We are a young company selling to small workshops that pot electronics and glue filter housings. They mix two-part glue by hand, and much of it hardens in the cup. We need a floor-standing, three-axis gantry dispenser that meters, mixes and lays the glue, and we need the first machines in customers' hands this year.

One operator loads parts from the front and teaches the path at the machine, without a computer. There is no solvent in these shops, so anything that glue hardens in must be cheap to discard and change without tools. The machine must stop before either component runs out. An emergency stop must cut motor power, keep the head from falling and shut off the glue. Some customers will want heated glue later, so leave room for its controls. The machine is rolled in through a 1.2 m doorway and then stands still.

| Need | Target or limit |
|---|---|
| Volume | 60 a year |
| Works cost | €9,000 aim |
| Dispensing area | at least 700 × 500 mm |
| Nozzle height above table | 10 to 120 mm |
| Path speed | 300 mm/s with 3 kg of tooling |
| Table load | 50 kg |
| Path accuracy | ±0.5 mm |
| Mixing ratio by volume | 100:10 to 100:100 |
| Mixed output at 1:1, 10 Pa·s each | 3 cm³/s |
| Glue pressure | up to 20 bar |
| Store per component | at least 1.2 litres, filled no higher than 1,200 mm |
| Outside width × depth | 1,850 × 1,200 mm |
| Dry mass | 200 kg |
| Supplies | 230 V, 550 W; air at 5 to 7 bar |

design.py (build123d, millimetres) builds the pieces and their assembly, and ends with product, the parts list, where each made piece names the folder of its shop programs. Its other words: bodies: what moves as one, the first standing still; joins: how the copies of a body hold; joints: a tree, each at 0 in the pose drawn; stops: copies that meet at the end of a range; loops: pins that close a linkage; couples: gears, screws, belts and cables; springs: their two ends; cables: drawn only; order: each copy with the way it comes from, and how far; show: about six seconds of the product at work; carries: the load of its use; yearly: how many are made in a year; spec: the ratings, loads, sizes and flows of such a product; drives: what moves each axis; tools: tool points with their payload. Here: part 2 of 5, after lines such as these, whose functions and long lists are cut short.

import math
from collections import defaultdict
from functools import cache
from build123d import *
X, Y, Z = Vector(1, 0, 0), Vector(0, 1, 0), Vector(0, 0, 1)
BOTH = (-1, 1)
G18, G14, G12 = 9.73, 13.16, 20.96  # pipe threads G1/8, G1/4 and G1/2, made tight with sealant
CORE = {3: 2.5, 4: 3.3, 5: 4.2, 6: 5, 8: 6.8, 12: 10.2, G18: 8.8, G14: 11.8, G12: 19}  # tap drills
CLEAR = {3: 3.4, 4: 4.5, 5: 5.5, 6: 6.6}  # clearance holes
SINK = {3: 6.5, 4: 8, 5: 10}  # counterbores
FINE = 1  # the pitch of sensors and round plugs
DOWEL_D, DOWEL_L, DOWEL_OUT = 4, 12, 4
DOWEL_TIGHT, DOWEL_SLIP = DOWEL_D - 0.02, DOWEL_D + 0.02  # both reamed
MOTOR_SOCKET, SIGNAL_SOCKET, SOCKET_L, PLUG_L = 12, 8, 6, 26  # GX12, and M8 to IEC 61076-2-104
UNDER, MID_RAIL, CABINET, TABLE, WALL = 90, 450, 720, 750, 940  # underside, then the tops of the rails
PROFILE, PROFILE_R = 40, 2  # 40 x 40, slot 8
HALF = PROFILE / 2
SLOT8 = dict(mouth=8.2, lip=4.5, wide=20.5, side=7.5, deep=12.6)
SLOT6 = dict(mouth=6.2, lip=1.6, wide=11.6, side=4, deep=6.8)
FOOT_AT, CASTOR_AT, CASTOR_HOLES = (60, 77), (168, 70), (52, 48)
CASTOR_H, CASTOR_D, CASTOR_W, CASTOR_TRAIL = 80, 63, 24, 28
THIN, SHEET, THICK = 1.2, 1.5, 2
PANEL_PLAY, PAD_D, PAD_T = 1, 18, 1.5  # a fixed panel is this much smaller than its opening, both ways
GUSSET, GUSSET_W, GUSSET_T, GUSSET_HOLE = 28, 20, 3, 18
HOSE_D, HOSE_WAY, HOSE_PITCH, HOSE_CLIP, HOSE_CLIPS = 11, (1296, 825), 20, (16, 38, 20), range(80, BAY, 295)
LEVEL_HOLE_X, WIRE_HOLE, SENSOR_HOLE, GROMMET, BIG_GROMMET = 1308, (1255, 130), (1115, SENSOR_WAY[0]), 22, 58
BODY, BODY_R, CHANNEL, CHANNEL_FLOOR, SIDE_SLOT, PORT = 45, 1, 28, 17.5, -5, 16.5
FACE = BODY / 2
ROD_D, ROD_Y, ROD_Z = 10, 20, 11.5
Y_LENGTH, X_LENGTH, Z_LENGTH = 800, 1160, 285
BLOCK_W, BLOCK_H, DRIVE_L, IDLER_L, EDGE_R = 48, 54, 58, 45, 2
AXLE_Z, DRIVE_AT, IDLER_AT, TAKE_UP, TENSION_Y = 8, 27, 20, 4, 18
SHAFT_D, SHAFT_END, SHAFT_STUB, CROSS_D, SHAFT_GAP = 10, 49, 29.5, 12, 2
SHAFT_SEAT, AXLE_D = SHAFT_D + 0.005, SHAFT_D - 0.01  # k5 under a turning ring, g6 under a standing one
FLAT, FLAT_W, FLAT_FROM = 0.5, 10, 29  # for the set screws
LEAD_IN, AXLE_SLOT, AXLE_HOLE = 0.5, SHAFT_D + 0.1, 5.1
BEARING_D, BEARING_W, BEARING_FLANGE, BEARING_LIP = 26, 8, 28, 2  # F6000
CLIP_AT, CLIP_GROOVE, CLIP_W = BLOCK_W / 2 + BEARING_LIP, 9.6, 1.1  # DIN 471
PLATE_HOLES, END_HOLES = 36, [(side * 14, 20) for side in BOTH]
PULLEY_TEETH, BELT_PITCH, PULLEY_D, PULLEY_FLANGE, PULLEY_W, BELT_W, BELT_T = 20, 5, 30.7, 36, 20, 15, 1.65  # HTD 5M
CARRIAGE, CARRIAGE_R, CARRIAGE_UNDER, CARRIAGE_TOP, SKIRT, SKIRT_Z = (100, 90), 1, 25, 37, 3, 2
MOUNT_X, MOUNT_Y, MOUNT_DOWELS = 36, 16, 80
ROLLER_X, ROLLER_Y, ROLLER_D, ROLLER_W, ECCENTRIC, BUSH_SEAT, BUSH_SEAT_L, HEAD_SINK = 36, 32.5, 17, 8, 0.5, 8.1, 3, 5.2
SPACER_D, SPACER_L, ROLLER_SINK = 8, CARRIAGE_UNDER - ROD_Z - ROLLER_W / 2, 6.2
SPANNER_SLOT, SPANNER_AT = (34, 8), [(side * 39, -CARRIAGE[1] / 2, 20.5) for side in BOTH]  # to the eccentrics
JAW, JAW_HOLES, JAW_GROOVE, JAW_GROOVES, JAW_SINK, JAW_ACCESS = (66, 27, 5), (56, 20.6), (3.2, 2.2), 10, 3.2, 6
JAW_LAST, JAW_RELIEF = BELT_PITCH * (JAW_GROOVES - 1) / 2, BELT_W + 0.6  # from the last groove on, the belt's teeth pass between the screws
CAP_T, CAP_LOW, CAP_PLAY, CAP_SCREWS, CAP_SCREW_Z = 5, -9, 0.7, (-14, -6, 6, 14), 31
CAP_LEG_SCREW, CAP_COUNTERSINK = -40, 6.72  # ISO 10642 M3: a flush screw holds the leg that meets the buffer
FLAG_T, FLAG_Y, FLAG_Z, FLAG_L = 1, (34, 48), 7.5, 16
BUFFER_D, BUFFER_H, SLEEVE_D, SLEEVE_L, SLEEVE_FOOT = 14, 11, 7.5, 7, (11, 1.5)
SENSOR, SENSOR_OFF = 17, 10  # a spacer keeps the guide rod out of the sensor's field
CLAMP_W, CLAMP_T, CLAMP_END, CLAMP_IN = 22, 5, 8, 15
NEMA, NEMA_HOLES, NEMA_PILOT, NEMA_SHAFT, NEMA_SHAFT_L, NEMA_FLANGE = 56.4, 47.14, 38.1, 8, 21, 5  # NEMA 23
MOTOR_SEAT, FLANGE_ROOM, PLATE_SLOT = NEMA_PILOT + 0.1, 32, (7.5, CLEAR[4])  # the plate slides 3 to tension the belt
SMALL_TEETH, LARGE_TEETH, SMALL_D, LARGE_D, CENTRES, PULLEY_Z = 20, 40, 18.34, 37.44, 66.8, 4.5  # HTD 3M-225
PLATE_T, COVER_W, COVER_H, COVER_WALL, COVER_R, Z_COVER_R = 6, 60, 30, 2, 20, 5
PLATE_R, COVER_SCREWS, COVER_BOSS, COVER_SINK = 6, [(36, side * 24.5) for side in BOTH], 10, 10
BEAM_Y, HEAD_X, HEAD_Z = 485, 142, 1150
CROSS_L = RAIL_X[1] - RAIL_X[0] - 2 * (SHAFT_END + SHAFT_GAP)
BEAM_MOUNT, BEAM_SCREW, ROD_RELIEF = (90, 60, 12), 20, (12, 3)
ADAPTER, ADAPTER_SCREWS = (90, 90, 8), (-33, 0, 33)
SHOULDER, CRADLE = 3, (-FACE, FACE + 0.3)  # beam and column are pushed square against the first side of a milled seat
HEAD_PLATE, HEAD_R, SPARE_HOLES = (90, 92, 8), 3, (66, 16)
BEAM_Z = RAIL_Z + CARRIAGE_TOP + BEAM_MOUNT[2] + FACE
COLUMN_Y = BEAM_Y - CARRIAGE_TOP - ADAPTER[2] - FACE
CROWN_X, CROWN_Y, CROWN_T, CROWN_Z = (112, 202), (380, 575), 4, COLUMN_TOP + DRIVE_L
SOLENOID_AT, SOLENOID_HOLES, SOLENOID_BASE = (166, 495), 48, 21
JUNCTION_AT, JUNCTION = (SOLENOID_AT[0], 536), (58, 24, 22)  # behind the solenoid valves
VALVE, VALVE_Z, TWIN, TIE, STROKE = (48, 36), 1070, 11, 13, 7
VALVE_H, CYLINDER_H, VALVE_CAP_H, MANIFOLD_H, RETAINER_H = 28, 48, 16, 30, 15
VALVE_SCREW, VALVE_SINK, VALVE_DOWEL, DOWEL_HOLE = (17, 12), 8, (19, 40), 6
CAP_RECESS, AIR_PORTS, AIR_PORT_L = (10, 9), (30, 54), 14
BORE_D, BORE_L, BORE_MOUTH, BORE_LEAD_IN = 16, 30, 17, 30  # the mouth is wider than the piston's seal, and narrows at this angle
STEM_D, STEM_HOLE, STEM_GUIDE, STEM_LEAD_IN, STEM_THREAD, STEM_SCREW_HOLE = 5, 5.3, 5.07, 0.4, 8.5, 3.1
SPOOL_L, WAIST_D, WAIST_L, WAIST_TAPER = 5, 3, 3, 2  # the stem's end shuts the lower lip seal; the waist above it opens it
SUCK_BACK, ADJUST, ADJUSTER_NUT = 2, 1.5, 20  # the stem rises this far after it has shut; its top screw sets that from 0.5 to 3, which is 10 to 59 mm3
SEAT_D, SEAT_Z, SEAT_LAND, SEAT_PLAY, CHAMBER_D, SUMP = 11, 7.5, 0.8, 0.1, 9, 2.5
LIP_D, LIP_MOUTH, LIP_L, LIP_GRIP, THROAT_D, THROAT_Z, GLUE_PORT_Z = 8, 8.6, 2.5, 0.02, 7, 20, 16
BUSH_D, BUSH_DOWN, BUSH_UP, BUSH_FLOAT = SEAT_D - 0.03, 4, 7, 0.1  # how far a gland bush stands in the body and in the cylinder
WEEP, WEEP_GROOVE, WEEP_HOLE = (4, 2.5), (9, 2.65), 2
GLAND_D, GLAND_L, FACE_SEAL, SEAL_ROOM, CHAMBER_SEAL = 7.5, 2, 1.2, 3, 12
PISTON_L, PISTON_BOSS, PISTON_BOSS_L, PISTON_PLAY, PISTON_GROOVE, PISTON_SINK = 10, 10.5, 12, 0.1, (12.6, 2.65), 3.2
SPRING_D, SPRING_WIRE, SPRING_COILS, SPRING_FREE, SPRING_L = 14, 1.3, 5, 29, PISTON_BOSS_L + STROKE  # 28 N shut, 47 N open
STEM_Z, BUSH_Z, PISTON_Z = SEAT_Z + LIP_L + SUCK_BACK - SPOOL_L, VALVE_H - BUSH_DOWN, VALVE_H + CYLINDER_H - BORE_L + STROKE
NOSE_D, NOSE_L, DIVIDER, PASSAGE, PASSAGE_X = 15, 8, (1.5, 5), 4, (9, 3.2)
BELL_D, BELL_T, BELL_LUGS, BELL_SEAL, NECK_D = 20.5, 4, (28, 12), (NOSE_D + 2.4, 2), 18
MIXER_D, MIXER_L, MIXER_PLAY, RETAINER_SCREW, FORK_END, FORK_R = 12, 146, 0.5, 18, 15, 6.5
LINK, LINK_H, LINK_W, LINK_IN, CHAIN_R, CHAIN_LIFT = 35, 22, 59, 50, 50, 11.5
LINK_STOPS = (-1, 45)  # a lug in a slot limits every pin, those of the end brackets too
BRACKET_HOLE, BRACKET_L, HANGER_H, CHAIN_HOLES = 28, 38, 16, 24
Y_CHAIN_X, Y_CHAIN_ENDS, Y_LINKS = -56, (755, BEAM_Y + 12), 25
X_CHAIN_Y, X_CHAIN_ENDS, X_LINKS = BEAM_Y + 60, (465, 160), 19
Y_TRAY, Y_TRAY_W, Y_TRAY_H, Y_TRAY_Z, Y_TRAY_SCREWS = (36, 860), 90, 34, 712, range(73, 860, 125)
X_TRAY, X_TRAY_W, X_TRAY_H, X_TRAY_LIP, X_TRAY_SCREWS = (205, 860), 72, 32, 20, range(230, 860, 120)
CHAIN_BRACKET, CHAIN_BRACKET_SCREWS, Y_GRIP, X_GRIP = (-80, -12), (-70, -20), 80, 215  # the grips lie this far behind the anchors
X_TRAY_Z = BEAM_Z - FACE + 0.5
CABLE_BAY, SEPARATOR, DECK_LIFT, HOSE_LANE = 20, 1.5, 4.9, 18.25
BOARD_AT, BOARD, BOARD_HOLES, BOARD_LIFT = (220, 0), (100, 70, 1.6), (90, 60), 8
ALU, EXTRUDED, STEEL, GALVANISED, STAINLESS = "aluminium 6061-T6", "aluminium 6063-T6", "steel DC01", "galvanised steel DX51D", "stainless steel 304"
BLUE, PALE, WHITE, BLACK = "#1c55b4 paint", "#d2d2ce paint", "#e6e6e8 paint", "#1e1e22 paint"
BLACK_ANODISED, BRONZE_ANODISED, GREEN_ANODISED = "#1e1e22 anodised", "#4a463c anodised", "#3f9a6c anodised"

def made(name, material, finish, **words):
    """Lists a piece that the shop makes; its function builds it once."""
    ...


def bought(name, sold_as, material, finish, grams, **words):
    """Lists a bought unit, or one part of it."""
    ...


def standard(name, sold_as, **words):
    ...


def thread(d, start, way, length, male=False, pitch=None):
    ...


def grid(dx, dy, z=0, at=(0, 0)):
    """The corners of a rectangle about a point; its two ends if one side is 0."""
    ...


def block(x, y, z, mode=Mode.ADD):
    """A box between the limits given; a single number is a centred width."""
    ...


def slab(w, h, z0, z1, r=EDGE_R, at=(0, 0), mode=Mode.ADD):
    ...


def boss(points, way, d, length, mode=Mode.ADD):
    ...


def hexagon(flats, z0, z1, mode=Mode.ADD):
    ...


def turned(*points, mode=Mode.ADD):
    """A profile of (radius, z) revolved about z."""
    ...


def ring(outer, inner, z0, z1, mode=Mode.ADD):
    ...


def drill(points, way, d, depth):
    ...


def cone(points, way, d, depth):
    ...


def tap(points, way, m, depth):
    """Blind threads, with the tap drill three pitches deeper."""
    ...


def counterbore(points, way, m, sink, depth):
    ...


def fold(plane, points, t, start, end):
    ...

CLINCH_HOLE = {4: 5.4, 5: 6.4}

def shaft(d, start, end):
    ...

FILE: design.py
def flats(*ends):
    """One flat under the drive pulley, and one that runs out at each long end."""
    return [(-FLAT_W / 2, FLAT_W / 2)] + [(side * FLAT_FROM, side * (SHAFT_END + 1)) for side in ends]


def grooves_and_flats(*ends):
    for z in (CLIP_AT, -CLIP_AT - CLIP_W):
        ring(SHAFT_D + 1, CLIP_GROOVE, z, z + CLIP_W, Mode.SUBTRACT)
    for span in flats(*ends):
        block((-SHAFT_D, FLAT - SHAFT_D / 2), SHAFT_D, span, Mode.SUBTRACT)


@made("Drive shaft", "steel C45", "steel")
def make_drive_shaft():
    with BuildPart() as spindle:
        shaft(SHAFT_SEAT, -SHAFT_STUB, SHAFT_END)
        grooves_and_flats(1)
    return spindle.part


@made("Through shaft", "steel C45", "steel")
def make_through_shaft():
    with BuildPart() as spindle:
        shaft(SHAFT_SEAT, -SHAFT_END, SHAFT_END)
        grooves_and_flats(*BOTH)
    return spindle.part


@made("Cross shaft", "steel C45", "blackened steel")
def make_cross_shaft():  # left round, so that the beam is squared before the couplings are locked
    with BuildPart() as spindle:
        boss([(0, 0)], Z, CROSS_D, CROSS_L)
    return spindle.part


AXLE_END = BLOCK_W / 2 - 0.5


@made("Idler axle", "steel C45", "steel")
def make_idler_axle():
    with BuildPart() as axle:
        shaft(AXLE_D, -AXLE_END, AXLE_END)
        drill([(-SHAFT_D / 2, 0, side * TENSION_Y) for side in BOTH], X, 4, SHAFT_D)
    return axle.part


ROLLERS = {side: grid(2 * ROLLER_X, 0, at=(0, side * ROLLER_Y)) for side in BOTH}  # those at -y sit on eccentrics


@made("Carriage", ALU, BLACK_ANODISED)
def make_carriage():
    length, width = CARRIAGE
    plate = CARRIAGE_TOP - CARRIAGE_UNDER
    seats = [(x + ECCENTRIC, y, CARRIAGE_UNDER) for x, y, _ in ROLLERS[-1]]
    with BuildPart() as carriage:
        slab(length, width, SKIRT_Z, CARRIAGE_TOP, CARRIAGE_R)
        block(length, width - 2 * SKIRT, (SKIRT_Z, CARRIAGE_UNDER), Mode.SUBTRACT)
        drill([(x, y, CARRIAGE_TOP) for x, y, _ in ROLLERS[1]], -Z, AXLE_HOLE, plate)
        drill(seats, Z, BUSH_SEAT, BUSH_SEAT_L)
        drill(seats, Z, SINK[3], plate)
        drill([(x, y, CARRIAGE_TOP) for x, y, _ in ROLLERS[1] + seats], -Z, SINK[5], ROLLER_SINK)
        with BuildSketch(*[Plane(at, X, Y) for at in SPANNER_AT]):
            SlotOverall(*SPANNER_SLOT)
        extrude(amount=SKIRT, mode=Mode.SUBTRACT)
        drill([(x, side * MOUNT_Y, CARRIAGE_TOP) for x in (-MOUNT_X, 0, MOUNT_X) for side in BOTH], -Z, 5, plate)
        drill(grid(MOUNT_DOWELS, 0, CARRIAGE_TOP), -Z, DOWEL_TIGHT, plate)
        counterbore(grid(*JAW_HOLES, CARRIAGE_TOP), -Z, 3, JAW_SINK, plate)
        for side in BOTH:
            tap([(side * length / 2, y, CAP_SCREW_Z) for y in (*CAP_SCREWS, side * CAP_LEG_SCREW)], X * -side, 3, 8)
    return carriage.part


@made("Belt jaw", ALU, "aluminium")
def make_belt_jaw():  # its grooves take five teeth of each end of the belt
    length, width, t = JAW
    with BuildPart() as jaw:
        slab(length, width, -t, 0)
        with GridLocations(BELT_PITCH, 0, JAW_GROOVES, 1):
            Box(JAW_GROOVE[0], width, 2 * JAW_GROOVE[1], mode=Mode.SUBTRACT)
        for side in BOTH:
            block((side * JAW_LAST, side * length / 2), JAW_RELIEF, (-JAW_GROOVE[1], 0), Mode.SUBTRACT)
        drill(grid(*JAW_HOLES), -Z, 3, t)
    return jaw.part


@made("Wiper cap", ALU, BLACK_ANODISED)
def make_wiper_cap():
    with BuildPart() as cap:
        slab(CARRIAGE[1], CARRIAGE_TOP - CAP_LOW, 0, CAP_T, at=(0, (CARRIAGE_TOP + CAP_LOW) / 2))
        block(BODY + 2 * CAP_PLAY, (CAP_LOW, CARRIAGE_UNDER + CAP_PLAY), (0, CAP_T), Mode.SUBTRACT)
        block((0, CARRIAGE[1]), (CAP_LOW, FLAG_Z), (0, CAP_T), Mode.SUBTRACT)  # one leg meets the buffer, the other passes over the sensor
        drill(grid(2 * ROD_Y, 0, at=(0, ROD_Z)), Z, ROD_D + CAP_PLAY, CAP_T)
        drill([(y, CAP_SCREW_Z) for y in (*CAP_SCREWS, CAP_LEG_SCREW)], Z, CLEAR[3], CAP_T)
        cone([(CAP_LEG_SCREW, CAP_SCREW_Z, CAP_T)], -Z, CAP_COUNTERSINK, CAP_COUNTERSINK / 2)
    return cap.part


@made("Home flag", STEEL, "blackened steel")
def make_home_flag():
    with BuildPart() as flag:
        fold(Plane.XZ, [(0, CARRIAGE_TOP - 1), (0, FLAG_Z), (FLAG_L, FLAG_Z)], FLAG_T, -FLAG_Y[1], -FLAG_Y[0])
        block((0, FLAG_T), (CAP_SCREWS[2] - 5, FLAG_Y[1]), (CARRIAGE_UNDER + 1, CARRIAGE_TOP - 1))
        drill([(0, y, CAP_SCREW_Z) for y in CAP_SCREWS[2:]], X, CLEAR[3], FLAG_T)
    return flag.part


@made("Roller spacer", "free-cutting steel 11SMnPb30", "blackened steel")
def make_roller_spacer():
    with BuildPart() as spacer:
        ring(SPACER_D, AXLE_HOLE, 0, SPACER_L)
    return spacer.part


FRAME_SLOT, CLAMP_STEP = -FACE - HALF, -FACE - 0.5


@made("Rail clamp", ALU, BLACK_ANODISED)
def make_rail_clamp():
    """Ties a Y rail's side slot to the frame's; z = 0 is its outer face."""
    thick = CLAMP_T + FACE - HALF
    with BuildPart() as clamp:
        slab(CLAMP_W, SIDE_SLOT - FRAME_SLOT + 2 * CLAMP_END, 0, thick, at=(0, (SIDE_SLOT + FRAME_SLOT) / 2))
        block(CLAMP_W, (CLAMP_STEP, FACE), (CLAMP_T, thick), Mode.SUBTRACT)
        drill([(0, SIDE_SLOT)], Z, CLEAR[4], thick)
        drill([(0, FRAME_SLOT)], Z, CLEAR[5], thick)
    return clamp.part


@made("Motor plate", ALU, BLACK_ANODISED)
def make_motor_plate():
    with BuildPart() as plate:
        slab(CENTRES + COVER_W, COVER_W, 0, PLATE_T, PLATE_R, (CENTRES / 2, 0))
        drill([(0, 0)], Z, FLANGE_ROOM, PLATE_T)
        drill([(CENTRES, 0)], Z, MOTOR_SEAT, PLATE_T)
        with BuildSketch():
            with GridLocations(PLATE_HOLES, PLATE_HOLES, 2, 2):
                SlotOverall(*PLATE_SLOT)
        extrude(amount=PLATE_T, mode=Mode.SUBTRACT)
        drill(grid(NEMA_HOLES, NEMA_HOLES, at=(CENTRES, 0)), Z, 5, PLATE_T)
        drill(COVER_SCREWS, Z, 3, PLATE_T)
    return plate.part


def belt_cover(r, edge):
    middle = (CENTRES / 2, 0)
    slab(CENTRES + COVER_W, COVER_W, 0, COVER_H, r, middle)
    fillet(edges().group_by(Axis.Z)[-1], edge)
    slab(CENTRES + COVER_W - 2 * COVER_WALL, COVER_W - 2 * COVER_WALL, 0, COVER_H - COVER_WALL, r - COVER_WALL, middle, Mode.SUBTRACT)
    boss(COVER_SCREWS, Z, COVER_BOSS, COVER_H - COVER_WALL)
    counterbore([(x, y, COVER_H) for x, y in COVER_SCREWS], -Z, 3, COVER_SINK, COVER_H)


@made("Belt cover", "PA12", "#2f74dc paint")
def make_belt_cover():
    with BuildPart() as cover:
        belt_cover(COVER_R, 2)
    return cover.part


@made("Z belt cover", "PA12", "#2f74dc paint")
def make_z_belt_cover():
    with BuildPart() as cover:
        belt_cover(Z_COVER_R, 1.5)
    return cover.part


@made("Beam mount", ALU, BLACK_ANODISED)
def make_beam_mount():
    length, width, t = BEAM_MOUNT
    top = t + SHOULDER
    with BuildPart() as mount:
        slab(length, width, 0, top)
        block(CRADLE, width, (t, top), Mode.SUBTRACT)
        block((-ROD_Z - ROD_RELIEF[0] / 2, -ROD_Z + ROD_RELIEF[0] / 2), width, (t - ROD_RELIEF[1], t), Mode.SUBTRACT)
        counterbore(grid(2 * MOUNT_X, 2 * MOUNT_Y, top), -Z, 5, HEAD_SINK + SHOULDER, top)
        counterbore(grid(0, 2 * BEAM_SCREW, at=(-SIDE_SLOT, 0)), Z, 4, HEAD_SINK, t)
        drill(grid(MOUNT_DOWELS, 0), Z, DOWEL_SLIP, top)
        drill(grid(*JAW_HOLES), Z, JAW_ACCESS, top)  # the belt is changed with the beam in place
    return mount.part


@made("Column adapter", ALU, BLACK_ANODISED)
def make_column_adapter():
    length, width, t = ADAPTER
    top = t + SHOULDER
    with BuildPart() as adapter:
        slab(length, width, 0, top)
        block(CRADLE, width, (t, top), Mode.SUBTRACT)
        counterbore(grid(2 * MOUNT_X, 2 * MOUNT_Y, top), -Z, 5, HEAD_SINK, top)
        counterbore([(0, y) for y in ADAPTER_SCREWS], Z, 4, 4.2, t)
        drill(grid(MOUNT_DOWELS, 0), Z, DOWEL_SLIP, top)
        drill(grid(*JAW_HOLES), Z, JAW_ACCESS, top)  # the belt is changed with the column in place
    return adapter.part


HEAD_SCREWS = grid(MOUNT_X, 2 * MOUNT_Y, HEAD_PLATE[2], (MOUNT_X / 2, 0))
HEAD_DOWELS = grid(0, 2 * VALVE_DOWEL[0], HEAD_PLATE[2], (VALVE_Z + VALVE_H + VALVE_DOWEL[1] - HEAD_Z, 0))


@made("Head plate", ALU, "aluminium")
def make_head_plate():
    width, height, t = HEAD_PLATE
    with BuildPart() as plate:
        slab(height, width, 0, t, HEAD_R)
        counterbore(HEAD_SCREWS, -Z, 5, HEAD_SINK, t)
        drill(grid(MOUNT_DOWELS, 0), Z, DOWEL_SLIP, t)
        drill(HEAD_DOWELS, -Z, DOWEL_TIGHT, t)
        drill(grid(0, 2 * VALVE_SCREW[0], at=(VALVE_Z + VALVE_H + VALVE_SCREW[1] - HEAD_Z, 0)), Z, 4, t)
        drill([(i * SPARE_HOLES[1], side * SPARE_HOLES[0] / 2) for i in range(-2, 3) for side in BOTH], Z, 4, t)  # for other tooling
    return plate.part


CROWN_SCREWS = [(HEAD_X - x, COLUMN_Y - y) for x, y in END_HOLES]
X_HANGER_SCREWS = grid(0, CHAIN_HOLES, at=(X_CHAIN_ENDS[1] - BRACKET_HOLE, X_CHAIN_Y))


@made("Crown plate", "mild steel S235", "#2f74dc paint")
def make_crown_plate():
    def local(points):
        return [(p[0] - CROWN_X[0], p[1] - CROWN_Y[0]) for p in points]
    w, l = CROWN_X[1] - CROWN_X[0], CROWN_Y[1] - CROWN_Y[0]
    with BuildPart() as plate:
        slab(w, l, 0, CROWN_T, 4, (w / 2, l / 2))
        drill(local(CROWN_SCREWS + X_HANGER_SCREWS), Z, CLEAR[4], CROWN_T)
        drill(local([p for at in (SOLENOID_AT, JUNCTION_AT) for p in grid(SOLENOID_HOLES, 0, at=at)]), Z, 4, CROWN_T)
    return plate.part


@made("Y chain tray", STAINLESS, "stainless steel")
def make_y_chain_tray():
    with BuildPart() as tray:
        fold(Plane.XZ, [(-Y_TRAY_W, Y_TRAY_H), (-Y_TRAY_W, 0), (0, 0), (0, Y_TRAY_H)], THICK, -Y_TRAY[1], -Y_TRAY[0])
        drill([(0, y, TABLE - HALF - Y_TRAY_Z) for y in Y_TRAY_SCREWS], -X, CLEAR[5], THICK)
        for behind in (BRACKET_HOLE, Y_GRIP):
            drill(grid(CHAIN_HOLES, 0, at=(Y_CHAIN_X, Y_CHAIN_ENDS[0] + behind)), Z, CLEAR[4], THICK)
    return tray.part


@made("X chain tray", "aluminium 5052-H32", BLACK)
def make_x_chain_tray():
    with BuildPart() as tray:
        fold(Plane.YZ, [(0, X_TRAY_H), (0, 0), (X_TRAY_W, 0), (X_TRAY_W, X_TRAY_LIP)], THICK, *X_TRAY)
        drill([(x, 0, BEAM_Z - X_TRAY_Z) for x in X_TRAY_SCREWS], Y, CLEAR[4], THICK)
        for behind in (BRACKET_HOLE, X_GRIP):
            drill(grid(0, CHAIN_HOLES, at=(X_CHAIN_ENDS[0] - behind, X_CHAIN_Y - BEAM_Y - FACE)), Z, CLEAR[4], THICK)
    return tray.part


@made("Chain bracket", STEEL, BLACK)
def make_chain_bracket():  # carries the Y chain's moving end
    with BuildPart() as bracket:
        fold(Plane.YZ, [(0, X_TRAY_H), (0, 0), (PROFILE, 0)], THICK, *CHAIN_BRACKET)
        drill([(x, 0, BEAM_Z - X_TRAY_Z) for x in CHAIN_BRACKET_SCREWS], Y, CLEAR[4], THICK)
        drill(grid(CHAIN_HOLES, 0, at=(Y_CHAIN_X, Y_CHAIN_ENDS[1] + BRACKET_HOLE - BEAM_Y - FACE)), Z, CLEAR[4], THICK)
    return bracket.part


# ---------------------------------------------------------------- twin suck-back valve

def twins(z):
    return grid(2 * TWIN, 0, z)


def ties(z):
    return grid(0, 2 * TIE, z)


def seal_lead_in(points, way, mouth):
    cone(points, way, mouth, mouth / 2 / math.tan(math.radians(BORE_LEAD_IN)))


def air_ports(z):
    mouths = [(side * TWIN, -VALVE[1] / 2, z) for side in BOTH]
    drill(mouths, Y, CORE[5], AIR_PORT_L)
    drill(mouths, Y, 5, 6)


@made("Valve body", "stainless steel 303", "stainless steel")
def make_valve_body():
    """Glue enters between two lip seals of one size, so that its pressure doesn't move the stem."""
    with BuildPart() as body:
        slab(*VALVE, 0, VALVE_H)
        for d, depth in ((CHAMBER_SEAL + SEAL_ROOM, FACE_SEAL), (SEAT_D, SEAT_Z), (LIP_D, SEAT_Z + LIP_L), (THROAT_D, THROAT_Z), (STEM_HOLE, VALVE_H)):
            drill(twins(0), Z, d, depth)
        for d, depth in ((SEAT_D, BUSH_DOWN), (LIP_D, BUSH_DOWN + LIP_L)):
            drill(twins(VALVE_H), -Z, d, depth)
        for z, way in ((SEAT_Z, Z), (BUSH_Z, -Z)):
            seal_lead_in(twins(z), way, LIP_MOUTH)
        drill(ties(0), Z, CORE[4], VALVE_H)
        for z, way in ((0, Z), (VALVE_H, -Z)):
            drill(ties(z), way, 4, 11)
        for side in BOTH:
            tap([(side * VALVE[0] / 2, 0, GLUE_PORT_Z)], X * -side, G18, 6)
    return body.part


VALVE_DOWELS = [(side * VALVE_DOWEL[0], VALVE[1] / 2, VALVE_DOWEL[1]) for side in BOTH]


@made("Valve cylinder", ALU, GREEN_ANODISED)
def make_valve_cylinder():
    front = -VALVE[1] / 2
    with BuildPart() as cylinder:
        slab(*VALVE, 0, CYLINDER_H)
        for d, depth in ((BORE_MOUTH + SEAL_ROOM, FACE_SEAL), (BORE_D, BORE_L), (STEM_HOLE, CYLINDER_H)):
            drill(twins(CYLINDER_H), -Z, d, depth)
        seal_lead_in(twins(CYLINDER_H - FACE_SEAL), -Z, BORE_MOUTH)
        for d, depth in ((SEAT_D, BUSH_UP), (GLAND_D, BUSH_UP + GLAND_L)):
            drill(twins(0), Z, d, depth)
        for side in BOTH:  # each side weeps to the open air
            block((side * TWIN, side * VALVE[0]), WEEP[0], (0, WEEP[1]), Mode.SUBTRACT)
        drill(ties(0), Z, CLEAR[4], CYLINDER_H)
        air_ports(AIR_PORTS[0])
        counterbore([(side * VALVE_SCREW[0], front, VALVE_SCREW[1]) for side in BOTH], Y, 4, VALVE_SINK, VALVE[1])
        drill(VALVE_DOWELS, -Y, DOWEL_SLIP, DOWEL_HOLE)
    return cylinder.part


@made("Valve cap", ALU, GREEN_ANODISED, threads=[thread(5, p, -Z, VALVE_CAP_H - CAP_RECESS[1]) for p in twins(VALVE_CAP_H)])
def make_valve_cap():
    with BuildPart() as cap:
        slab(*VALVE, 0, VALVE_CAP_H)
        drill(twins(0), Z, *CAP_RECESS)
        drill(twins(0), Z, 5, VALVE_CAP_H)
        air_ports(AIR_PORTS[1] - CYLINDER_H)
        drill(ties(0), Z, CLEAR[4], VALVE_CAP_H)
    return cap.part


PASSAGES = [(X * side * PASSAGE_X[0], Vector(side * (PASSAGE_X[1] - PASSAGE_X[0]), 0, -MANIFOLD_H - NOSE_L).normalized()) for side in BOTH]
PASSAGE_L = MANIFOLD_H + NOSE_L + 1


@made("Valve manifold", ALU, "aluminium")
def make_valve_manifold():
    """Its nose seals in the mixer's bell, and a blade keeps resin and hardener apart for more than is sucked back."""
    tip = -MANIFOLD_H - NOSE_L
    with BuildPart() as manifold:
        slab(*VALVE, -MANIFOLD_H, 0)
        boss([(0, 0, -MANIFOLD_H)], -Z, NOSE_D, NOSE_L + DIVIDER[1])
        for side in BOTH:
            block((side * DIVIDER[0] / 2, side * NOSE_D), 2 * NOSE_D, (tip - DIVIDER[1], tip), Mode.SUBTRACT)
        drill(twins(0), -Z, CHAMBER_D, SUMP)
        counterbore(ties(-MANIFOLD_H), Z, 4, 4.2, MANIFOLD_H)
        tap(grid(2 * RETAINER_SCREW, 0, -MANIFOLD_H), Z, 4, 11)
        for mouth, way in PASSAGES:
            drill([mouth], way, PASSAGE, PASSAGE_L)
    return manifold.part


@made("Mixer retainer", ALU, "aluminium")
def make_mixer_retainer():
    """A bayonet fork that stays on the valve: the mixer goes up through its slot and is turned a quarter by hand."""
    with BuildPart() as retainer:
        slab(*VALVE, -RETAINER_H, 0)
        slab(BELL_D + MIXER_PLAY, VALVE[0], -RETAINER_H, 0, FORK_R, (0, FORK_END - VALVE[0] / 2), Mode.SUBTRACT)
        drill([(0, 0)], -Z, BELL_LUGS[0] + MIXER_PLAY, BELL_T)
        drill(grid(2 * RETAINER_SCREW, 0), -Z, CLEAR[4], RETAINER_H)
    return retainer.part


GROOVE_Z = PISTON_BOSS_L + (PISTON_L - PISTON_GROOVE[1]) / 2


@made("Valve piston", "brass C360", "brass")
def make_valve_piston():  # its boss ends the stroke on the cylinder's floor
    with BuildPart() as piston:
        boss([(0, 0, PISTON_BOSS_L)], Z, BORE_D - PISTON_PLAY, PISTON_L)
        chamfer(piston.edges().group_by(Axis.Z)[0], LEAD_IN)
        boss([(0, 0)], Z, PISTON_BOSS, PISTON_BOSS_L)
        ring(BORE_D + 1, PISTON_GROOVE[0], GROOVE_Z, GROOVE_Z + PISTON_GROOVE[1], Mode.SUBTRACT)
        drill([(0, 0)], Z, STEM_SCREW_HOLE, PISTON_BOSS_L + PISTON_L)
        drill([(0, 0, PISTON_BOSS_L + PISTON_L)], -Z, SINK[3], PISTON_SINK)
    return piston.part


WAIST = [(STEM_D / 2, SPOOL_L), (WAIST_D / 2, SPOOL_L + WAIST_TAPER), (WAIST_D / 2, SPOOL_L + WAIST_TAPER + WAIST_L), (STEM_D / 2, SPOOL_L + 2 * WAIST_TAPER + WAIST_L)]


@made("Valve stem", "stainless steel 303", "stainless steel")
def make_valve_stem():
    length = PISTON_Z - STEM_Z
    with BuildPart() as stem:
        boss([(0, 0)], Z, STEM_D, length)
        chamfer(stem.edges().filter_by(GeomType.CIRCLE), STEM_LEAD_IN)
        turned(*WAIST, (STEM_D, WAIST[-1][1]), (STEM_D, SPOOL_L), mode=Mode.SUBTRACT)
        tap([(0, 0, length)], -Z, 3, STEM_THREAD)
    return stem.part


CHAMBER_L = SEAT_Z - SEAT_LAND - 0.3 * (CHAMBER_D - STEM_HOLE)


@made("Valve seat", "acetal (POM)", "white plastic")
def make_valve_seat():  # backs the lower lip seal
    with BuildPart() as seat:
        ring(SEAT_D - SEAT_PLAY, STEM_HOLE, 0, SEAT_Z)
        drill([(0, 0)], Z, CHAMBER_D, CHAMBER_L)
        cone([(0, 0, CHAMBER_L)], Z, CHAMBER_D, 0.3 * CHAMBER_D)
    return seat.part


BUSH_L, WEEP_Z = BUSH_DOWN + BUSH_UP - BUSH_FLOAT, BUSH_DOWN + WEEP_GROOVE[1] / 2


@made("Gland bush", "brass C360", "brass")
def make_gland_bush():  # pilots the cylinder on the body, guides the stem, backs the glue seal and the air seal, and drains between them
    with BuildPart() as bush:
        shaft(BUSH_D, 0, BUSH_L)
        drill([(0, 0)], Z, STEM_GUIDE, BUSH_L)
        ring(SEAT_D + 1, WEEP_GROOVE[0], BUSH_DOWN, BUSH_DOWN + WEEP_GROOVE[1], Mode.SUBTRACT)
        drill([(-SEAT_D / 2, 0, WEEP_Z)], X, WEEP_HOLE, SEAT_D)
    return bush.part


@made("Valve spring", "spring steel", "steel")
def make_valve_spring():  # shuts the valve when the air is off
    with BuildPart() as spring:
        ring(SPRING_D, SPRING_D - 2 * SPRING_WIRE, 0, SPRING_L)
    return spring.part


# ---------------------------------------------------------------- standard parts

CAP_HEAD = {3: (5.5, 2.5), 4: (7, 3), 5: (8.5, 4), 6: (10, 5)}  # ISO 4762: head, key
BUTTON_HEAD = {3: (5.7, 2), 4: (7.6, 2.5), 5: (9.5, 3), 6: (10.5, 4), 8: (14, 5)}  # ISO 7380: head, key
HEX_HEAD = {5: (8, 3.5)}  # ISO 4017, threaded to the head: across flats, height


@cache
def make_cap_screw(m, length):
    head, key = CAP_HEAD[m]
    with BuildPart() as screw:
        turned((0, -length), (m / 2, -length), (m / 2, 0), (head / 2, 0), (head / 2, m), (0, m))
        hexagon(key, 0.45 * m, m, Mode.SUBTRACT)
    return screw.part


@cache
def make_button_screw(m, length):
    head, key = BUTTON_HEAD[m]
    with BuildPart() as screw:
        turned((0, -length), (m / 2, -length), (m / 2, 0), (head / 2, 0), (head / 2, 0.15 * m), (0.65 * key, 0.55 * m), (0, 0.55 * m))
        hexagon(key, 0.2 * m, m, Mode.SUBTRACT)
    return screw.part


@cache
def make_sunk_screw(m, length):
    with BuildPart() as screw:
        turned((0, -length), (m / 2, -length), (m / 2, -0.62 * m), (1.12 * m, 0), (0, 0))
        hexagon(BUTTON_HEAD[m][1], -0.4 * m, 0, Mode.SUBTRACT)
    return screw.part


@cache
def make_hex_screw(m, length):
    flats, height = HEX_HEAD[m]
    with BuildPart() as screw:
        hexagon(flats, 0, height)
        boss([(0, 0)], -Z, m, length)
    return screw.part


@cache
def make_set_screw(m, length):
    with BuildPart() as screw:
        boss([(0, 0)], -Z, m, length)
        hexagon(m / 2, -m / 2, 0, Mode.SUBTRACT)
    return screw.part


def nut(m, flats, h):
    hexagon(flats, 0, h)
    drill([(0, 0)], Z, m, h)


@standard("Nut M4", "ISO4032 M4")
def make_nut_m4():
    with BuildPart() as part:
        nut(4, 7, 3.2)
    return part.part


@standard("Nut M5", "ISO4032 M5")
def make_nut_m5():
    with BuildPart() as part:
        nut(5, 8, 4.7)
    return part.part


@standard("Lock nut M5", "ISO7040 M5")
def make_lock_nut_m5():
    with BuildPart() as part:
        nut(5, 8, 4.7)
        ring(7.5, 5, 4.7, 6.2)
    return part.part


@standard("Foot nut", "ISO4035 M12")
def make_foot_nut():
    with BuildPart() as part:
        nut(12, 18, 6)
    return part.part


@standard("Clinch nut M4", "CLINCH M4")
def make_clinch_nut_m4():
    with BuildPart() as part:
        ring(7.9, 4, 0, 2)
        ring(CLINCH_HOLE[4], 4, -0.9, 0)
    return part.part


@standard("Clinch nut M5", "CLINCH M5")
def make_clinch_nut_m5():
    with BuildPart() as part:
        ring(8.7, 5, 0, 2)
        ring(CLINCH_HOLE[5], 5, -0.9, 0)
    return part.part


@standard("Earth stud", "STUD M4x10")
def make_earth_stud():
    with BuildPart() as stud:
        boss([(0, 0)], Z, 4, 10)
    return stud.part


@bought("Panel pad", "self-adhesive foam washer 5.5 x 18 x 1.5", "foam", "black rubber", 0.1)
def make_panel_pad():  # drawn free: the frame squeezes it by a third
    with BuildPart() as pad:
        ring(PAD_D, CLEAR[5], 0, PAD_T)
    return pad.part


@standard("Dowel", f"ISO2338 {DOWEL_D}x{DOWEL_L}")
def make_dowel():
    with BuildPart() as pin:
        shaft(DOWEL_D, 0, DOWEL_L)
    return pin.part


@standard("Standoff", "STANDOFF M3x10")
def make_standoff():
    with BuildPart() as part:
        ring(4.2, 3, 0, THICK + BOARD_LIFT)
    return part.part


def hammer_nut(m, length, width, thick, bevel, neck, slot):
    """Drawn turned; the slot runs along x. A spring on the slot's floor holds it under the lips until its screw comes."""
    with BuildSketch(Plane.YZ) as side:
        Polygon((-length / 2, 0), (-length / 2, bevel - thick), (bevel - length / 2, -thick), (length / 2 - bevel, -thick), (length / 2, bevel - thick), (length / 2, 0), align=None)
    extrude(side.sketch, amount=width / 2, both=True)
    for across, amount, mode in ((length, -thick, Mode.INTERSECT), (width, neck, Mode.ADD)):
        with BuildSketch() as plan:
            Rectangle(width, across)
            fillet([v for v in plan.vertices() if v.X * v.Y > 0], 0.45 * width)
        extrude(plan.sketch, amount=amount, mode=mode)
    drill([(0, 0, neck)], -Z, m, neck + thick)
    ring(width - 0.2, width - 1.2, slot["lip"] - slot["deep"], -thick)


@bought("Frame nut", "sprung hammer nut for profile 40, slot 8, M5, steel, with teeth that cut the anodising", "mild steel", "zinc steel", 5.1, threads=[thread(5, (0, 0, 2.2), -Z, 7.2)])
def make_frame_nut():
    with BuildPart() as part:
        hammer_nut(5, 19, 7.8, 5, 2.5, 2.2, SLOT8)
    return part.part


@bought("Module nut", "sprung hammer nut for profile 20, slot 6, M4, steel", "mild steel", "zinc steel", 1.2, threads=[thread(4, (0, 0, 1.3), -Z, 4.4)])
def make_module_nut():
    with BuildPart() as part:
        hammer_nut(4, 10, 5.8, 3.1, 1, 1.3, SLOT6)
    return part.part


@bought("Circlip", "shaft circlip DIN 471 10 x 1, groove 9.6 x 1.1", "spring steel", "blackened steel", 0.4, flexible=True)
def make_circlip():
    with BuildPart() as clip:
        ring(13.2, CLIP_GROOVE, 0, 1)
        block((5, 8.1), 6.4, (0, 1))
        block((0, 9), 1, (0, 1), Mode.SUBTRACT)
        drill(grid(0, 3.6, at=(6.6, 0)), Z, 1.5, 1)
    return clip.part


def o_ring(bore, cord):
    Torus((bore + cord) / 2, cord / 2)


@standard("Stem seal", "ORING 5x1.5", material="rubber FKM")
def make_stem_seal():
    with BuildPart() as seal:
        o_ring(STEM_D, 1.5)
    return seal.part


@standard("Chamber seal", f"ORING {CHAMBER_SEAL}x1.5", material="rubber EPDM")
def make_chamber_seal():
    with BuildPart() as seal:
        o_ring(CHAMBER_SEAL, 1.5)
    return seal.part


@standard("Nose seal", f"ORING {NOSE_D}x1.5", material="rubber EPDM")
def make_nose_seal():
    with BuildPart() as seal:
        o_ring(NOSE_D, 1.5)
    return seal.part


@bought("Lip seal", "energised PTFE rod lip seal 5 x 8 x 2.5, 200 bar", "PTFE", "white plastic", 0.2)
def make_lip_seal():  # its lips point along z, toward the glue; drawn as fitted
    inner, outer = STEM_D / 2 - LIP_GRIP, LIP_D / 2 + LIP_GRIP
    with BuildPart() as seal:
        turned((inner, 0), (outer, 0), (outer, LIP_L), (outer - 0.45, LIP_L), (outer - 0.45, 1.2), (inner + 0.45, 1.2), (inner + 0.45, LIP_L), (inner, LIP_L))
    return seal.part


@standard("Cap seal", f"ORING {BORE_MOUTH}x1.5", material="rubber FKM")
def make_cap_seal():
    with BuildPart() as seal:
        o_ring(BORE_MOUTH, 1.5)
    return seal.part


@standard("Piston seal", "ORING 12.5x2", material="rubber FKM")
def make_piston_seal():
    with BuildPart() as seal:
        o_ring(12.5, 2)
    return seal.part


THREAD_SEAL = 1.3


@bought("Thread seal", "thread sealing washer M5, 5 x 11 x 1.3, steel with a bonded lip", "zinc steel", "zinc steel", 0.6)
def make_thread_seal():
    with BuildPart() as seal:
        ring(11, 5, 0, THREAD_SEAL)
    return seal.part

@bought("Adjuster nut", "long hexagon nut M5 x 20, brass", "brass", "brass", 6, threads=[thread(5, (0, 0, 0), Z, ADJUSTER_NUT)])
def make_adjuster_nut():
    with BuildPart() as part:
        nut(5, 8, ADJUSTER_NUT)
    return part.part


def grommet(hole):
    r = hole / 2
    turned((r - 3, -5), (r - 1, -5), (r + 1.2, -2.5), (r + 1.2, -SHEET), (r, -SHEET), (r, 0), (r + 3, 0), (r + 3, 2), (r - 3, 2))


@bought("Grommet", "open grommet for a 22 mm hole", "rubber", "black rubber", 2)
def make_grommet():
    with BuildPart() as part:
        grommet(GROMMET)
    return part.part


@bought("Harness grommet", "open grommet for a 58 mm hole", "rubber", "black rubber", 7)
def make_harness_grommet():
    with BuildPart() as part:
        grommet(BIG_GROMMET)
    return part.part


def sockets(points, way, d=SIGNAL_SOCKET):  # pins and keyway are left out
    boss(points, way, d, SOCKET_L)


def socket_threads(points, way, d=SIGNAL_SOCKET):
    return [thread(d, p, way, SOCKET_L, male=True, pitch=FINE) for p in points]


def round_plug(d):
    turned((d / 2, 0), (d / 2 + 1.2, 0), (d / 2 + 1.2, 9), (d / 2 + 0.5, 9), (d / 2 + 0.5, PLUG_L - 7), (d / 2 - 1, PLUG_L), (0, PLUG_L), (0, SOCKET_L + 1), (d / 2, SOCKET_L + 1))


@bought("Motor plug", "keyed round plug GX12, 6 poles, 5 A", "zinc", "chrome", 12, threads=[thread(MOTOR_SOCKET, (0, 0, 0), Z, SOCKET_L + 1, pitch=FINE)])
def make_motor_plug():
    with BuildPart() as plug:
        round_plug(MOTOR_SOCKET)
    return plug.part


@bought("Signal plug", "keyed round plug M8, 3 to 6 poles, 1.5 A", "PA6", "black plastic", 5, threads=[thread(SIGNAL_SOCKET, (0, 0, 0), Z, SOCKET_L + 1, pitch=FINE)])
def make_signal_plug():
    with BuildPart() as plug:
        round_plug(SIGNAL_SOCKET)
    return plug.part


# ---------------------------------------------------------------- bought drive parts

F6000, ROLLER = "flanged ball bearing F6000-2RS, 10 x 26 x 8", "U-groove track roller bearing SG15-10, 5 x 17 x 8"


@bought("Drive bearing outer", F6000, "bearing steel", "steel", 15)
def make_drive_bearing_outer():
    with BuildPart() as part:
        ring(BEARING_D, 14.2, BEARING_LIP - BEARING_W, 0)
        ring(BEARING_FLANGE, 14.2, 0, BEARING_LIP)
        drill([(0, 0, BEARING_LIP)], -Z, 22, 0.4)
    return part.part


@bought("Drive bearing inner", F6000, "bearing steel", "steel", 5)
def make_drive_bearing_inner():
    with BuildPart() as part:
        ring(14, SHAFT_D, BEARING_LIP - BEARING_W, BEARING_LIP)
    return part.part


@standard("Idler bearing outer", "BEARING 6800")
def make_idler_bearing_outer():
    with BuildPart() as part:
        ring(19, 13.1, 0, 5)
    return part.part


@standard("Idler bearing inner", "BEARING 6800")
def make_idler_bearing_inner():
    with BuildPart() as part:
        ring(12.9, SHAFT_D, 0, 5)
    return part.part


@bought("Idler shim", "distance ring 10.1 x 12.8 x 1.9", "steel", "steel", 0.7)
def make_idler_shim():
    with BuildPart() as part:
        ring(12.8, SHAFT_D + 0.1, 0, 1.9)
    return part.part


@bought("Idler spacer", "distance ring 10.1 x 12.8 x 10", "steel", "steel", 3.8)
def make_idler_spacer():
    with BuildPart() as part:
        ring(12.8, SHAFT_D + 0.1, 5 - PULLEY_W / 2, PULLEY_W / 2 - 5)
    return part.part


@bought("Roller", ROLLER, "bearing steel", "steel", 8)
def make_roller():
    with BuildPart() as part:
        ring(ROLLER_D, 8.2, 0.3 - ROLLER_W / 2, ROLLER_W / 2 - 0.3)
        Torus(ROLLER_Y - ROD_Y, ROD_D / 2, mode=Mode.SUBTRACT)
    return part.part


@bought("Roller race", ROLLER, "bearing steel", "steel", 2)
def make_roller_race():
    with BuildPart() as part:
        ring(8, 5, -ROLLER_W / 2, ROLLER_W / 2)
    return part.part


@bought("Eccentric bush", "eccentric spacer for M5, hexagon 10, throw 0.5", "stainless steel", "stainless steel", 5)
def make_eccentric_bush():
    with BuildPart() as bush:
        hexagon(10, 1, SPACER_L)
        boss([(0, 0)], Z, SPACER_D, SPACER_L + BUSH_SEAT_L - 0.5)
        drill([(-ECCENTRIC, 0)], Z, 5.1, SPACER_L + BUSH_SEAT_L)
    return bush.part


def toothed(d, teeth, groove, flange, z0, z1, flange_t):
    with BuildSketch(Plane.XY.offset(z0)) as rim:
        Circle(d / 2)
        with PolarLocations(d / 2 - 0.2 * groove, teeth, 180 / teeth):
            Circle(groove / 2, mode=Mode.SUBTRACT)
    extrude(rim.sketch, amount=z1 - z0)
    boss([(0, 0, z0), (0, 0, z1 - flange_t)], Z, flange, flange_t)


@bought("Drive pulley", "hubless timing pulley HTD 5M, 20 teeth, 15 mm belt, bore 10", "aluminium 6061", "aluminium", 34, threads=[thread(4, (SHAFT_D / 2, 0, 0), X, 9)])
def make_drive_pulley():
    with BuildPart() as pulley:
        toothed(PULLEY_D, PULLEY_TEETH, 3.1, PULLEY_FLANGE, -PULLEY_W / 2, PULLEY_W / 2, 1.5)
        drill([(0, 0, -PULLEY_W / 2)], Z, SHAFT_D, PULLEY_W)
        drill([(0, 0)], X, 4, PULLEY_D)
    return pulley.part


@bought("Idler pulley", "toothed idler pulley HTD 5M, 20 teeth, 15 mm belt, for two 6800 bearings", "aluminium 6061", "aluminium", 25)
def make_idler_pulley():
    with BuildPart() as pulley:
        toothed(PULLEY_D, PULLEY_TEETH, 3.1, PULLEY_FLANGE, -PULLEY_W / 2, PULLEY_W / 2, 1.5)
        for side in BOTH:
            drill([(0, 0, side * PULLEY_W / 2)], Z * -side, 18.99, 5)
        drill([(0, 0, -PULLEY_W / 2)], Z, 17, PULLEY_W)
    return pulley.part


HUB_L, SMALL_HUB, LARGE_HUB, RIM_W = 7.5, 16, 22, 12.7


def hub_pulley(d, teeth, hub, bore):
    toothed(d, teeth, 1.85, d + 4, HUB_L, HUB_L + RIM_W, 1.2)
    boss([(0, 0)], Z, hub, HUB_L)
    drill([(0, 0)], Z, bore, HUB_L + RIM_W)
    drill([(0, 0, HUB_L / 2)], Y, 4, hub)


@bought("Motor pulley", "timing pulley HTD 3M, 20 teeth, 9 mm belt, bore 8", "aluminium 6061", "aluminium", 10, threads=[thread(4, (0, NEMA_SHAFT / 2, HUB_L / 2), Y, 4)])
def make_motor_pulley():
    with BuildPart() as pulley:
        hub_pulley(SMALL_D, SMALL_TEETH, SMALL_HUB, NEMA_SHAFT)
    return pulley.part


@bought("Reducer pulley", "timing pulley HTD 3M, 40 teeth, 9 mm belt, bore 10, hub 22", "aluminium 6061", "aluminium", 41, threads=[thread(4, (0, SHAFT_D / 2, HUB_L / 2), Y, 6)])
def make_reducer_pulley():
    with BuildPart() as pulley:
        hub_pulley(LARGE_D, LARGE_TEETH, LARGE_HUB, SHAFT_D)
    return pulley.part


def belt(d1, d2, centres, t, width):  # the teeth are left off
    lean = math.degrees(math.asin((d1 - d2) / 2 / centres))
    with BuildSketch() as band:
        for out, mode in ((t, Mode.ADD), (0, Mode.SUBTRACT)):
            a, b = (X * x + Y.rotate(Axis.Z, -lean) * (d / 2 + out) for x, d in ((0, d1), (centres, d2)))
            with BuildLine():
                Line(a, b)
                ThreePointArc(b, (centres + d2 / 2 + out, 0), (b.X, -b.Y))
                Line((b.X, -b.Y), (a.X, -a.Y))
                ThreePointArc((a.X, -a.Y), (-d1 / 2 - out, 0), a)
            make_face(mode=mode)
    extrude(band.sketch, amount=width / 2, both=True)


@bought("Reducer belt", "timing belt round-tooth 3 mm, 9 wide, endless, 225 long, 75 teeth", "rubber", "black rubber", 5, flexible=True)
def make_reducer_belt():
    with BuildPart() as part:
        belt(LARGE_D, SMALL_D, CENTRES, 1.2, 9)
    return part.part


@bought("Y belt", "timing belt HTD 5M, 15 wide, steel cords, cut to 1790", "rubber", "black rubber", 110, flexible=True)
def make_y_belt():
    with BuildPart() as part:
        belt(PULLEY_D, PULLEY_D, DRIVE_AT + Y_LENGTH + IDLER_AT, BELT_T, BELT_W)
    return part.part


@bought("X belt", "timing belt HTD 5M, 15 wide, steel cords, cut to 2510", "rubber", "black rubber", 155, flexible=True)
def make_x_belt():
    with BuildPart() as part:
        belt(PULLEY_D, PULLEY_D, DRIVE_AT + X_LENGTH + IDLER_AT, BELT_T, BELT_W)
    return part.part


@bought("Z belt", "timing belt HTD 5M, 15 wide, steel cords, cut to 760", "rubber", "black rubber", 47, flexible=True)
def make_z_belt():
    with BuildPart() as part:
        belt(PULLEY_D, PULLEY_D, DRIVE_AT + Z_LENGTH + IDLER_AT, BELT_T, BELT_W)
    return part.part


LONG_MOTOR, X_MOTOR = "stepper motor 57HS112, NEMA 23, 4.2 A, 3 N m", "stepper motor 57HS76, NEMA 23, 2.8 A, 1.9 N m"
Z_MOTOR = "stepper motor 57HS56, NEMA 23, 2.8 A, 1.2 N m, with 24 V power-off brake of 1.5 N m"
MOTOR_L, BRAKE_D, BRAKE_L = {"Long motor": 112, "X motor": 76, "Z motor": 56}, 52, 32


def motor_socket(kind):
    return Vector(NEMA / 2 + 2, 0, 10 - MOTOR_L[kind])


def stepper(kind):
    length = MOTOR_L[kind]
    with BuildSketch() as flange:
        Rectangle(NEMA, NEMA)
        chamfer(flange.vertices(), 4)
    extrude(flange.sketch, amount=-length)
    for at in grid(NEMA, NEMA):  # room for the screw heads
        slab(19, 19, -length, -NEMA_FLANGE, 4.8, at, Mode.SUBTRACT)
    boss([(0, 0)], Z, NEMA_PILOT, 1.6)
    boss([motor_socket(kind)], -X, MOTOR_SOCKET + 4, 2)
    sockets([motor_socket(kind)], X, MOTOR_SOCKET)
    drill(grid(NEMA_HOLES, NEMA_HOLES), -Z, 5.1, NEMA_FLANGE)
    drill([(0, 0, 1.6)], -Z, NEMA_SHAFT + 0.2, 22)


def stepper_shaft():
    boss([(0, 0, NEMA_SHAFT_L)], -Z, NEMA_SHAFT, NEMA_SHAFT_L + 20)
    block(NEMA_SHAFT, (NEMA_SHAFT / 2 - FLAT, NEMA_SHAFT), (6, NEMA_SHAFT_L), Mode.SUBTRACT)


@bought("Long motor", LONG_MOTOR, "laminated steel", "black paint", 1550, threads=socket_threads([motor_socket("Long motor")], X, MOTOR_SOCKET))
def make_long_motor():
    with BuildPart() as motor:
        stepper("Long motor")
    return motor.part


@bought("Long motor shaft", LONG_MOTOR, "steel", "steel", 16)
def make_long_motor_shaft():
    with BuildPart() as rotor:
        stepper_shaft()
    return rotor.part


@bought("X motor", X_MOTOR, "laminated steel", "black paint", 1035, threads=socket_threads([motor_socket("X motor")], X, MOTOR_SOCKET))
def make_x_motor():
    with BuildPart() as motor:
        stepper("X motor")
    return motor.part


@bought("X motor shaft", X_MOTOR, "steel", "steel", 16)
def make_x_motor_shaft():
    with BuildPart() as rotor:
        stepper_shaft()
    return rotor.part


@bought("Z motor", Z_MOTOR, "laminated steel", "black paint", 1050, threads=socket_threads([motor_socket("Z motor")], X, MOTOR_SOCKET))
def make_z_motor():
    with BuildPart() as motor:
        stepper("Z motor")
        boss([(0, 0, -MOTOR_L["Z motor"])], -Z, BRAKE_D, BRAKE_L)
    return motor.part


@bought("Z motor shaft", Z_MOTOR, "steel", "steel", 16)
def make_z_motor_shaft():
    with BuildPart() as rotor:
        stepper_shaft()
    return rotor.part


COUPLING_D, COUPLING_L, COUPLING_SCREW = 25, 30, 7


def coupling(*bores):
    boss([(0, 0, -COUPLING_L / 2)], Z, COUPLING_D, COUPLING_L)
    ring(COUPLING_D + 1, COUPLING_D - 2, -2, 2, Mode.SUBTRACT)  # the spider
    for side, bore in zip(BOTH, bores):
        drill([(0, 0, side * COUPLING_L / 2)], Z * -side, bore, (COUPLING_L - SHAFT_GAP) / 2)
        drill([(0, 0, side * COUPLING_SCREW)], Y, 4, COUPLING_D)


def coupling_threads(*bores):
    return [thread(4, (0, bore / 2, side * COUPLING_SCREW), Y, (COUPLING_D - bore) / 2) for side, bore in zip(BOTH, bores)]


@bought("Shaft coupling", "jaw coupling 25 x 30, bores 10 and 12, 5 N m", "aluminium", "aluminium", 30, threads=coupling_threads(SHAFT_D, CROSS_D))
def make_shaft_coupling():
    with BuildPart() as part:
        coupling(SHAFT_D, CROSS_D)
    return part.part


@bought("Pump coupling", "jaw coupling 25 x 30, bores 8, 5 N m", "aluminium", "aluminium", 33, threads=coupling_threads(NEMA_SHAFT, NEMA_SHAFT))
def make_pump_coupling():
    with BuildPart() as part:
        coupling(NEMA_SHAFT, NEMA_SHAFT)
    return part.part


BUFFER = "urethane rubber buffer 14 x 11, 90 Shore A, bonded on a flanged steel sleeve"


@bought("Buffer", BUFFER, "rubber", "black rubber", 1.5)
def make_buffer():
    with BuildPart() as part:
        ring(BUFFER_D, SLEEVE_D, SLEEVE_FOOT[1], BUFFER_H)
    return part.part


@bought("Buffer sleeve", BUFFER, "steel", "zinc steel", 2)
def make_buffer_sleeve():  # the screw clamps metal on metal: 3 kN at 2.5 N m, which grips the slot's lips with 1.2 kN
    with BuildPart() as part:
        ring(SLEEVE_D, CLEAR[4], 0, SLEEVE_L)
        ring(SLEEVE_FOOT[0], CLEAR[4], 0, SLEEVE_FOOT[1])
    return part.part


HOME_SENSOR, SENSOR_Y, SENSOR_Z = "inductive proximity sensor 17 x 17 x 28, 24 V, 4 mm, with M8 socket", FACE + SENSOR_OFF + SENSOR / 2, (-22, 0, 6)
SENSOR_SOCKET = (0, SENSOR_Y, SENSOR_Z[0])


@bought("Home sensor", HOME_SENSOR, "ABS", "black plastic", 20, threads=socket_threads([SENSOR_SOCKET], -Z))
def make_home_sensor():
    with BuildPart() as sensor:
        block(SENSOR, (SENSOR_Y - SENSOR / 2, SENSOR_Y + SENSOR / 2), SENSOR_Z[:2])
        counterbore([(0, SENSOR_Y + SENSOR / 2, SIDE_SLOT)], -Y, 4, 2, SENSOR)
        sockets([SENSOR_SOCKET], -Z)
    return sensor.part


@bought("Home sensor face", HOME_SENSOR, "ABS", "#e0b030 plastic", 3)
def make_home_sensor_face():
    with BuildPart() as face:
        slab(SENSOR, SENSOR, *SENSOR_Z[1:], at=(0, SENSOR_Y))
    return face.part


@bought("Sensor spacer", "distance sleeve 4.5 x 12 x 10, nylon", "PA6", "black plastic", 1)
def make_sensor_spacer():
    with BuildPart() as spacer:
        ring(12, CLEAR[4], 0, SENSOR_OFF)
    return spacer.part


CHAIN = "energy chain 18 x 50, pitch 35, with separators and shelves; locking end brackets with steel threads and tie combs"
CHEEK_T, PIN_D, STOP_LUG, STOP_LUG_R = 2.15, 6, 3, 7


def outer_cheeks(x0, pivot):
    """The half of a chain link that carries the pins and the stop lugs."""
    for side in BOTH:
        outside = side * LINK_W / 2
        block((x0, pivot), LINK_H, (outside, outside - side * CHEEK_T))
        boss([(pivot, 0, outside)], Z * -side, LINK_H, CHEEK_T)
        for x, d in ((pivot, PIN_D), (pivot + STOP_LUG_R, STOP_LUG)):
            boss([(x, 0, outside)], Z * -side, d, (LINK_W - LINK_IN) / 2)


def inner_cheeks(end):
    """The half that has the eyes, and the slots that limit the bend."""
    with BuildSketch() as cheek:
        Circle(LINK_H / 2)
        Rectangle(end, LINK_H, align=(Align.MIN, Align.CENTER))
        Circle(PIN_D / 2 + 0.1, mode=Mode.SUBTRACT)
        with BuildLine(mode=Mode.PRIVATE):
            swing = CenterArc((0, 0), STOP_LUG_R, -LINK_STOPS[1], LINK_STOPS[1] - LINK_STOPS[0])
        SlotArc(swing, STOP_LUG + 0.2, mode=Mode.SUBTRACT)
    extrude(cheek.sketch, amount=LINK_IN / 2 + CHEEK_T, both=True)
    block(3 * LINK, LINK_H, LINK_IN, Mode.SUBTRACT)


def lane_holes(x0, x1):
    """The ways through a tie comb: one for each hose, one for each deck of cables."""
    with BuildSketch(Plane.YZ.offset(x0)) as ways:
        with GridLocations(0, 2 * HOSE_LANE, 1, 2):
            Circle(HOSE_D / 2)
        with GridLocations(2 * DECK_LIFT, 0, 2, 1):
            SlotOverall(CABLE_BAY - 2, 6, rotation=90)
    extrude(ways.sketch, amount=x1 - x0, mode=Mode.SUBTRACT)


def bracket_holes(x, y):
    return [(x, y, side * CHAIN_HOLES / 2) for side in BOTH]


@bought("Chain link", CHAIN, "PA6", "black plastic", 16)
def make_chain_link():
    middle = (LINK / 2 - 5, LINK / 2 + 5)
    with BuildPart() as link:
        inner_cheeks(middle[1])
        block(middle, LINK_H, LINK_W)
        block(middle, LINK_H - 4, LINK_IN, Mode.SUBTRACT)
        outer_cheeks(middle[0], LINK)
        for side in BOTH:
            block(middle, LINK_H, (side * CABLE_BAY / 2, side * (CABLE_BAY / 2 + SEPARATOR)))
        block(middle, SEPARATOR, CABLE_BAY)
    return link.part


@bought("Chain anchor", CHAIN, "PA6", "black plastic", 16, threads=[thread(4, p, Y, 7) for p in bracket_holes(-BRACKET_HOLE, -CHAIN_LIFT)])
def make_chain_anchor():
    with BuildPart() as anchor:
        outer_cheeks(-BRACKET_L, 0)
        block((-BRACKET_L, 10 - BRACKET_HOLE), (-CHAIN_LIFT, 7 - CHAIN_LIFT), LINK_W)
        lane_holes(-BRACKET_L, 0)
        drill(bracket_holes(-BRACKET_HOLE, -CHAIN_LIFT), Y, 4, 7)
    return anchor.part


@bought("Chain hanger", CHAIN, "PA6", "black plastic", 25, threads=[thread(4, p, Y, 9) for p in bracket_holes(BRACKET_HOLE, -HANGER_H)])
def make_chain_hanger():
    """The moving end's bracket: it stops the last link as a link would, and its comb grips the lines."""
    with BuildPart() as hanger:
        inner_cheeks(BRACKET_L)
        block((BRACKET_HOLE - 10, BRACKET_L), (-HANGER_H, LINK_H / 2), LINK_IN + 2 * CHEEK_T)
        lane_holes(0, BRACKET_L)
        drill(bracket_holes(BRACKET_HOLE, -HANGER_H), Y, 4, 9)
    return hanger.part


@bought("Cord grip", "split multi-cable cord grip 59 x 22, rubber inserts, steel threads", "PA6", "black plastic", 18, threads=[thread(4, p, Y, 7) for p in bracket_holes(0, -CHAIN_LIFT)])
def make_cord_grip():
    with BuildPart() as grip:
        block(14, (-CHAIN_LIFT, LINK_H - CHAIN_LIFT), LINK_W)
        lane_holes(-7, 7)
        drill(bracket_holes(0, -CHAIN_LIFT), Y, 4, 7)
    return grip.part


# ---------------------------------------------------------------- bought cabinet fittings

FOOT, FOOT_H, FOOT_STUD = "levelling foot M12 x 80, fixed steel base 80, rubber pad, 500 kg", 34, 80


@bought("Foot", FOOT, "zinc steel", "zinc steel", 290, threads=[thread(12, (0, 0, FOOT_H), Z, FOOT_STUD, male=True)])
def make_foot():
    with BuildPart() as foot:
        turned((0, 6), (40, 6), (40, 15), (34, 21), (12, 26), (6, 26), (6, FOOT_H + FOOT_STUD), (0, FOOT_H + FOOT_STUD))
        fillet(foot.edges().filter_by(GeomType.CIRCLE).filter_by_position(Axis.Z, 14, 22), 6)
        hexagon(18, 26, FOOT_H)
    return foot.part


@bought("Foot pad", FOOT, "rubber", "black rubber", 35)
def make_foot_pad():
    with BuildPart() as pad:
        boss([(0, 0)], Z, 78, 6)
    return pad.part


@bought("Corner bracket", "die-cast corner bracket 28 x 28 x 20 for slotted profile", "aluminium", "aluminium", 12)
def make_corner_bracket():
    with BuildPart() as bracket:
        with BuildSketch():
            Polygon((0, 0), (GUSSET, 0), (GUSSET, GUSSET_T), (GUSSET_T, GUSSET), (0, GUSSET), align=None)
        extrude(amount=GUSSET_W / 2, both=True)
        block((GUSSET_T, GUSSET), (GUSSET_T, GUSSET), GUSSET_W - 2 * GUSSET_T, Mode.SUBTRACT)
        for along, way in ((X, Y), (Y, X)):
            drill([along * GUSSET_HOLE], way, CLEAR[5], GUSSET_T)
    return bracket.part


CASTOR, CASTOR_AXLE = "plate swivel castor, 63 x 24 nylon wheel, 80 high, 90 kg", Vector(CASTOR_TRAIL, 0, CASTOR_D / 2 - CASTOR_H)


@bought("Castor plate", CASTOR, "zinc steel", "zinc steel", 110)
def make_castor_plate():
    with BuildPart() as plate:
        slab(CASTOR_HOLES[0] + 16, CASTOR_HOLES[1] + 16, -2.5, 0, 6)
        drill(grid(*CASTOR_HOLES), -Z, CLEAR[6], 2.5)
        turned((0, 0), (21, 0), (21, -6), (5, -6), (5, -13.2), (8, -13.2), (8, -15), (0, -15))
    return plate.part


@bought("Castor fork", CASTOR, "zinc steel", "zinc steel", 130)
def make_castor_fork():
    with BuildPart() as fork:
        with BuildSketch(Plane.XZ):
            Polygon((-16, -10), (CASTOR_TRAIL - 8, CASTOR_AXLE.Z - 6), (CASTOR_TRAIL + 10, CASTOR_AXLE.Z), (CASTOR_TRAIL + 4, -10), align=None)
            with Locations((CASTOR_TRAIL, CASTOR_AXLE.Z)):
                Circle(10)
        extrude(amount=CASTOR_W / 2 + 3, both=True)
        block(2 * CASTOR_D, CASTOR_W + 0.6, (-CASTOR_H, -13), Mode.SUBTRACT)
        boss([(0, 0, -6.2)], -Z, 44, 6.8)
        drill([(0, 0)], -Z, 10.2, 13)
        boss([CASTOR_AXLE - Y * 19], Y, 8, 38)
    return fork.part
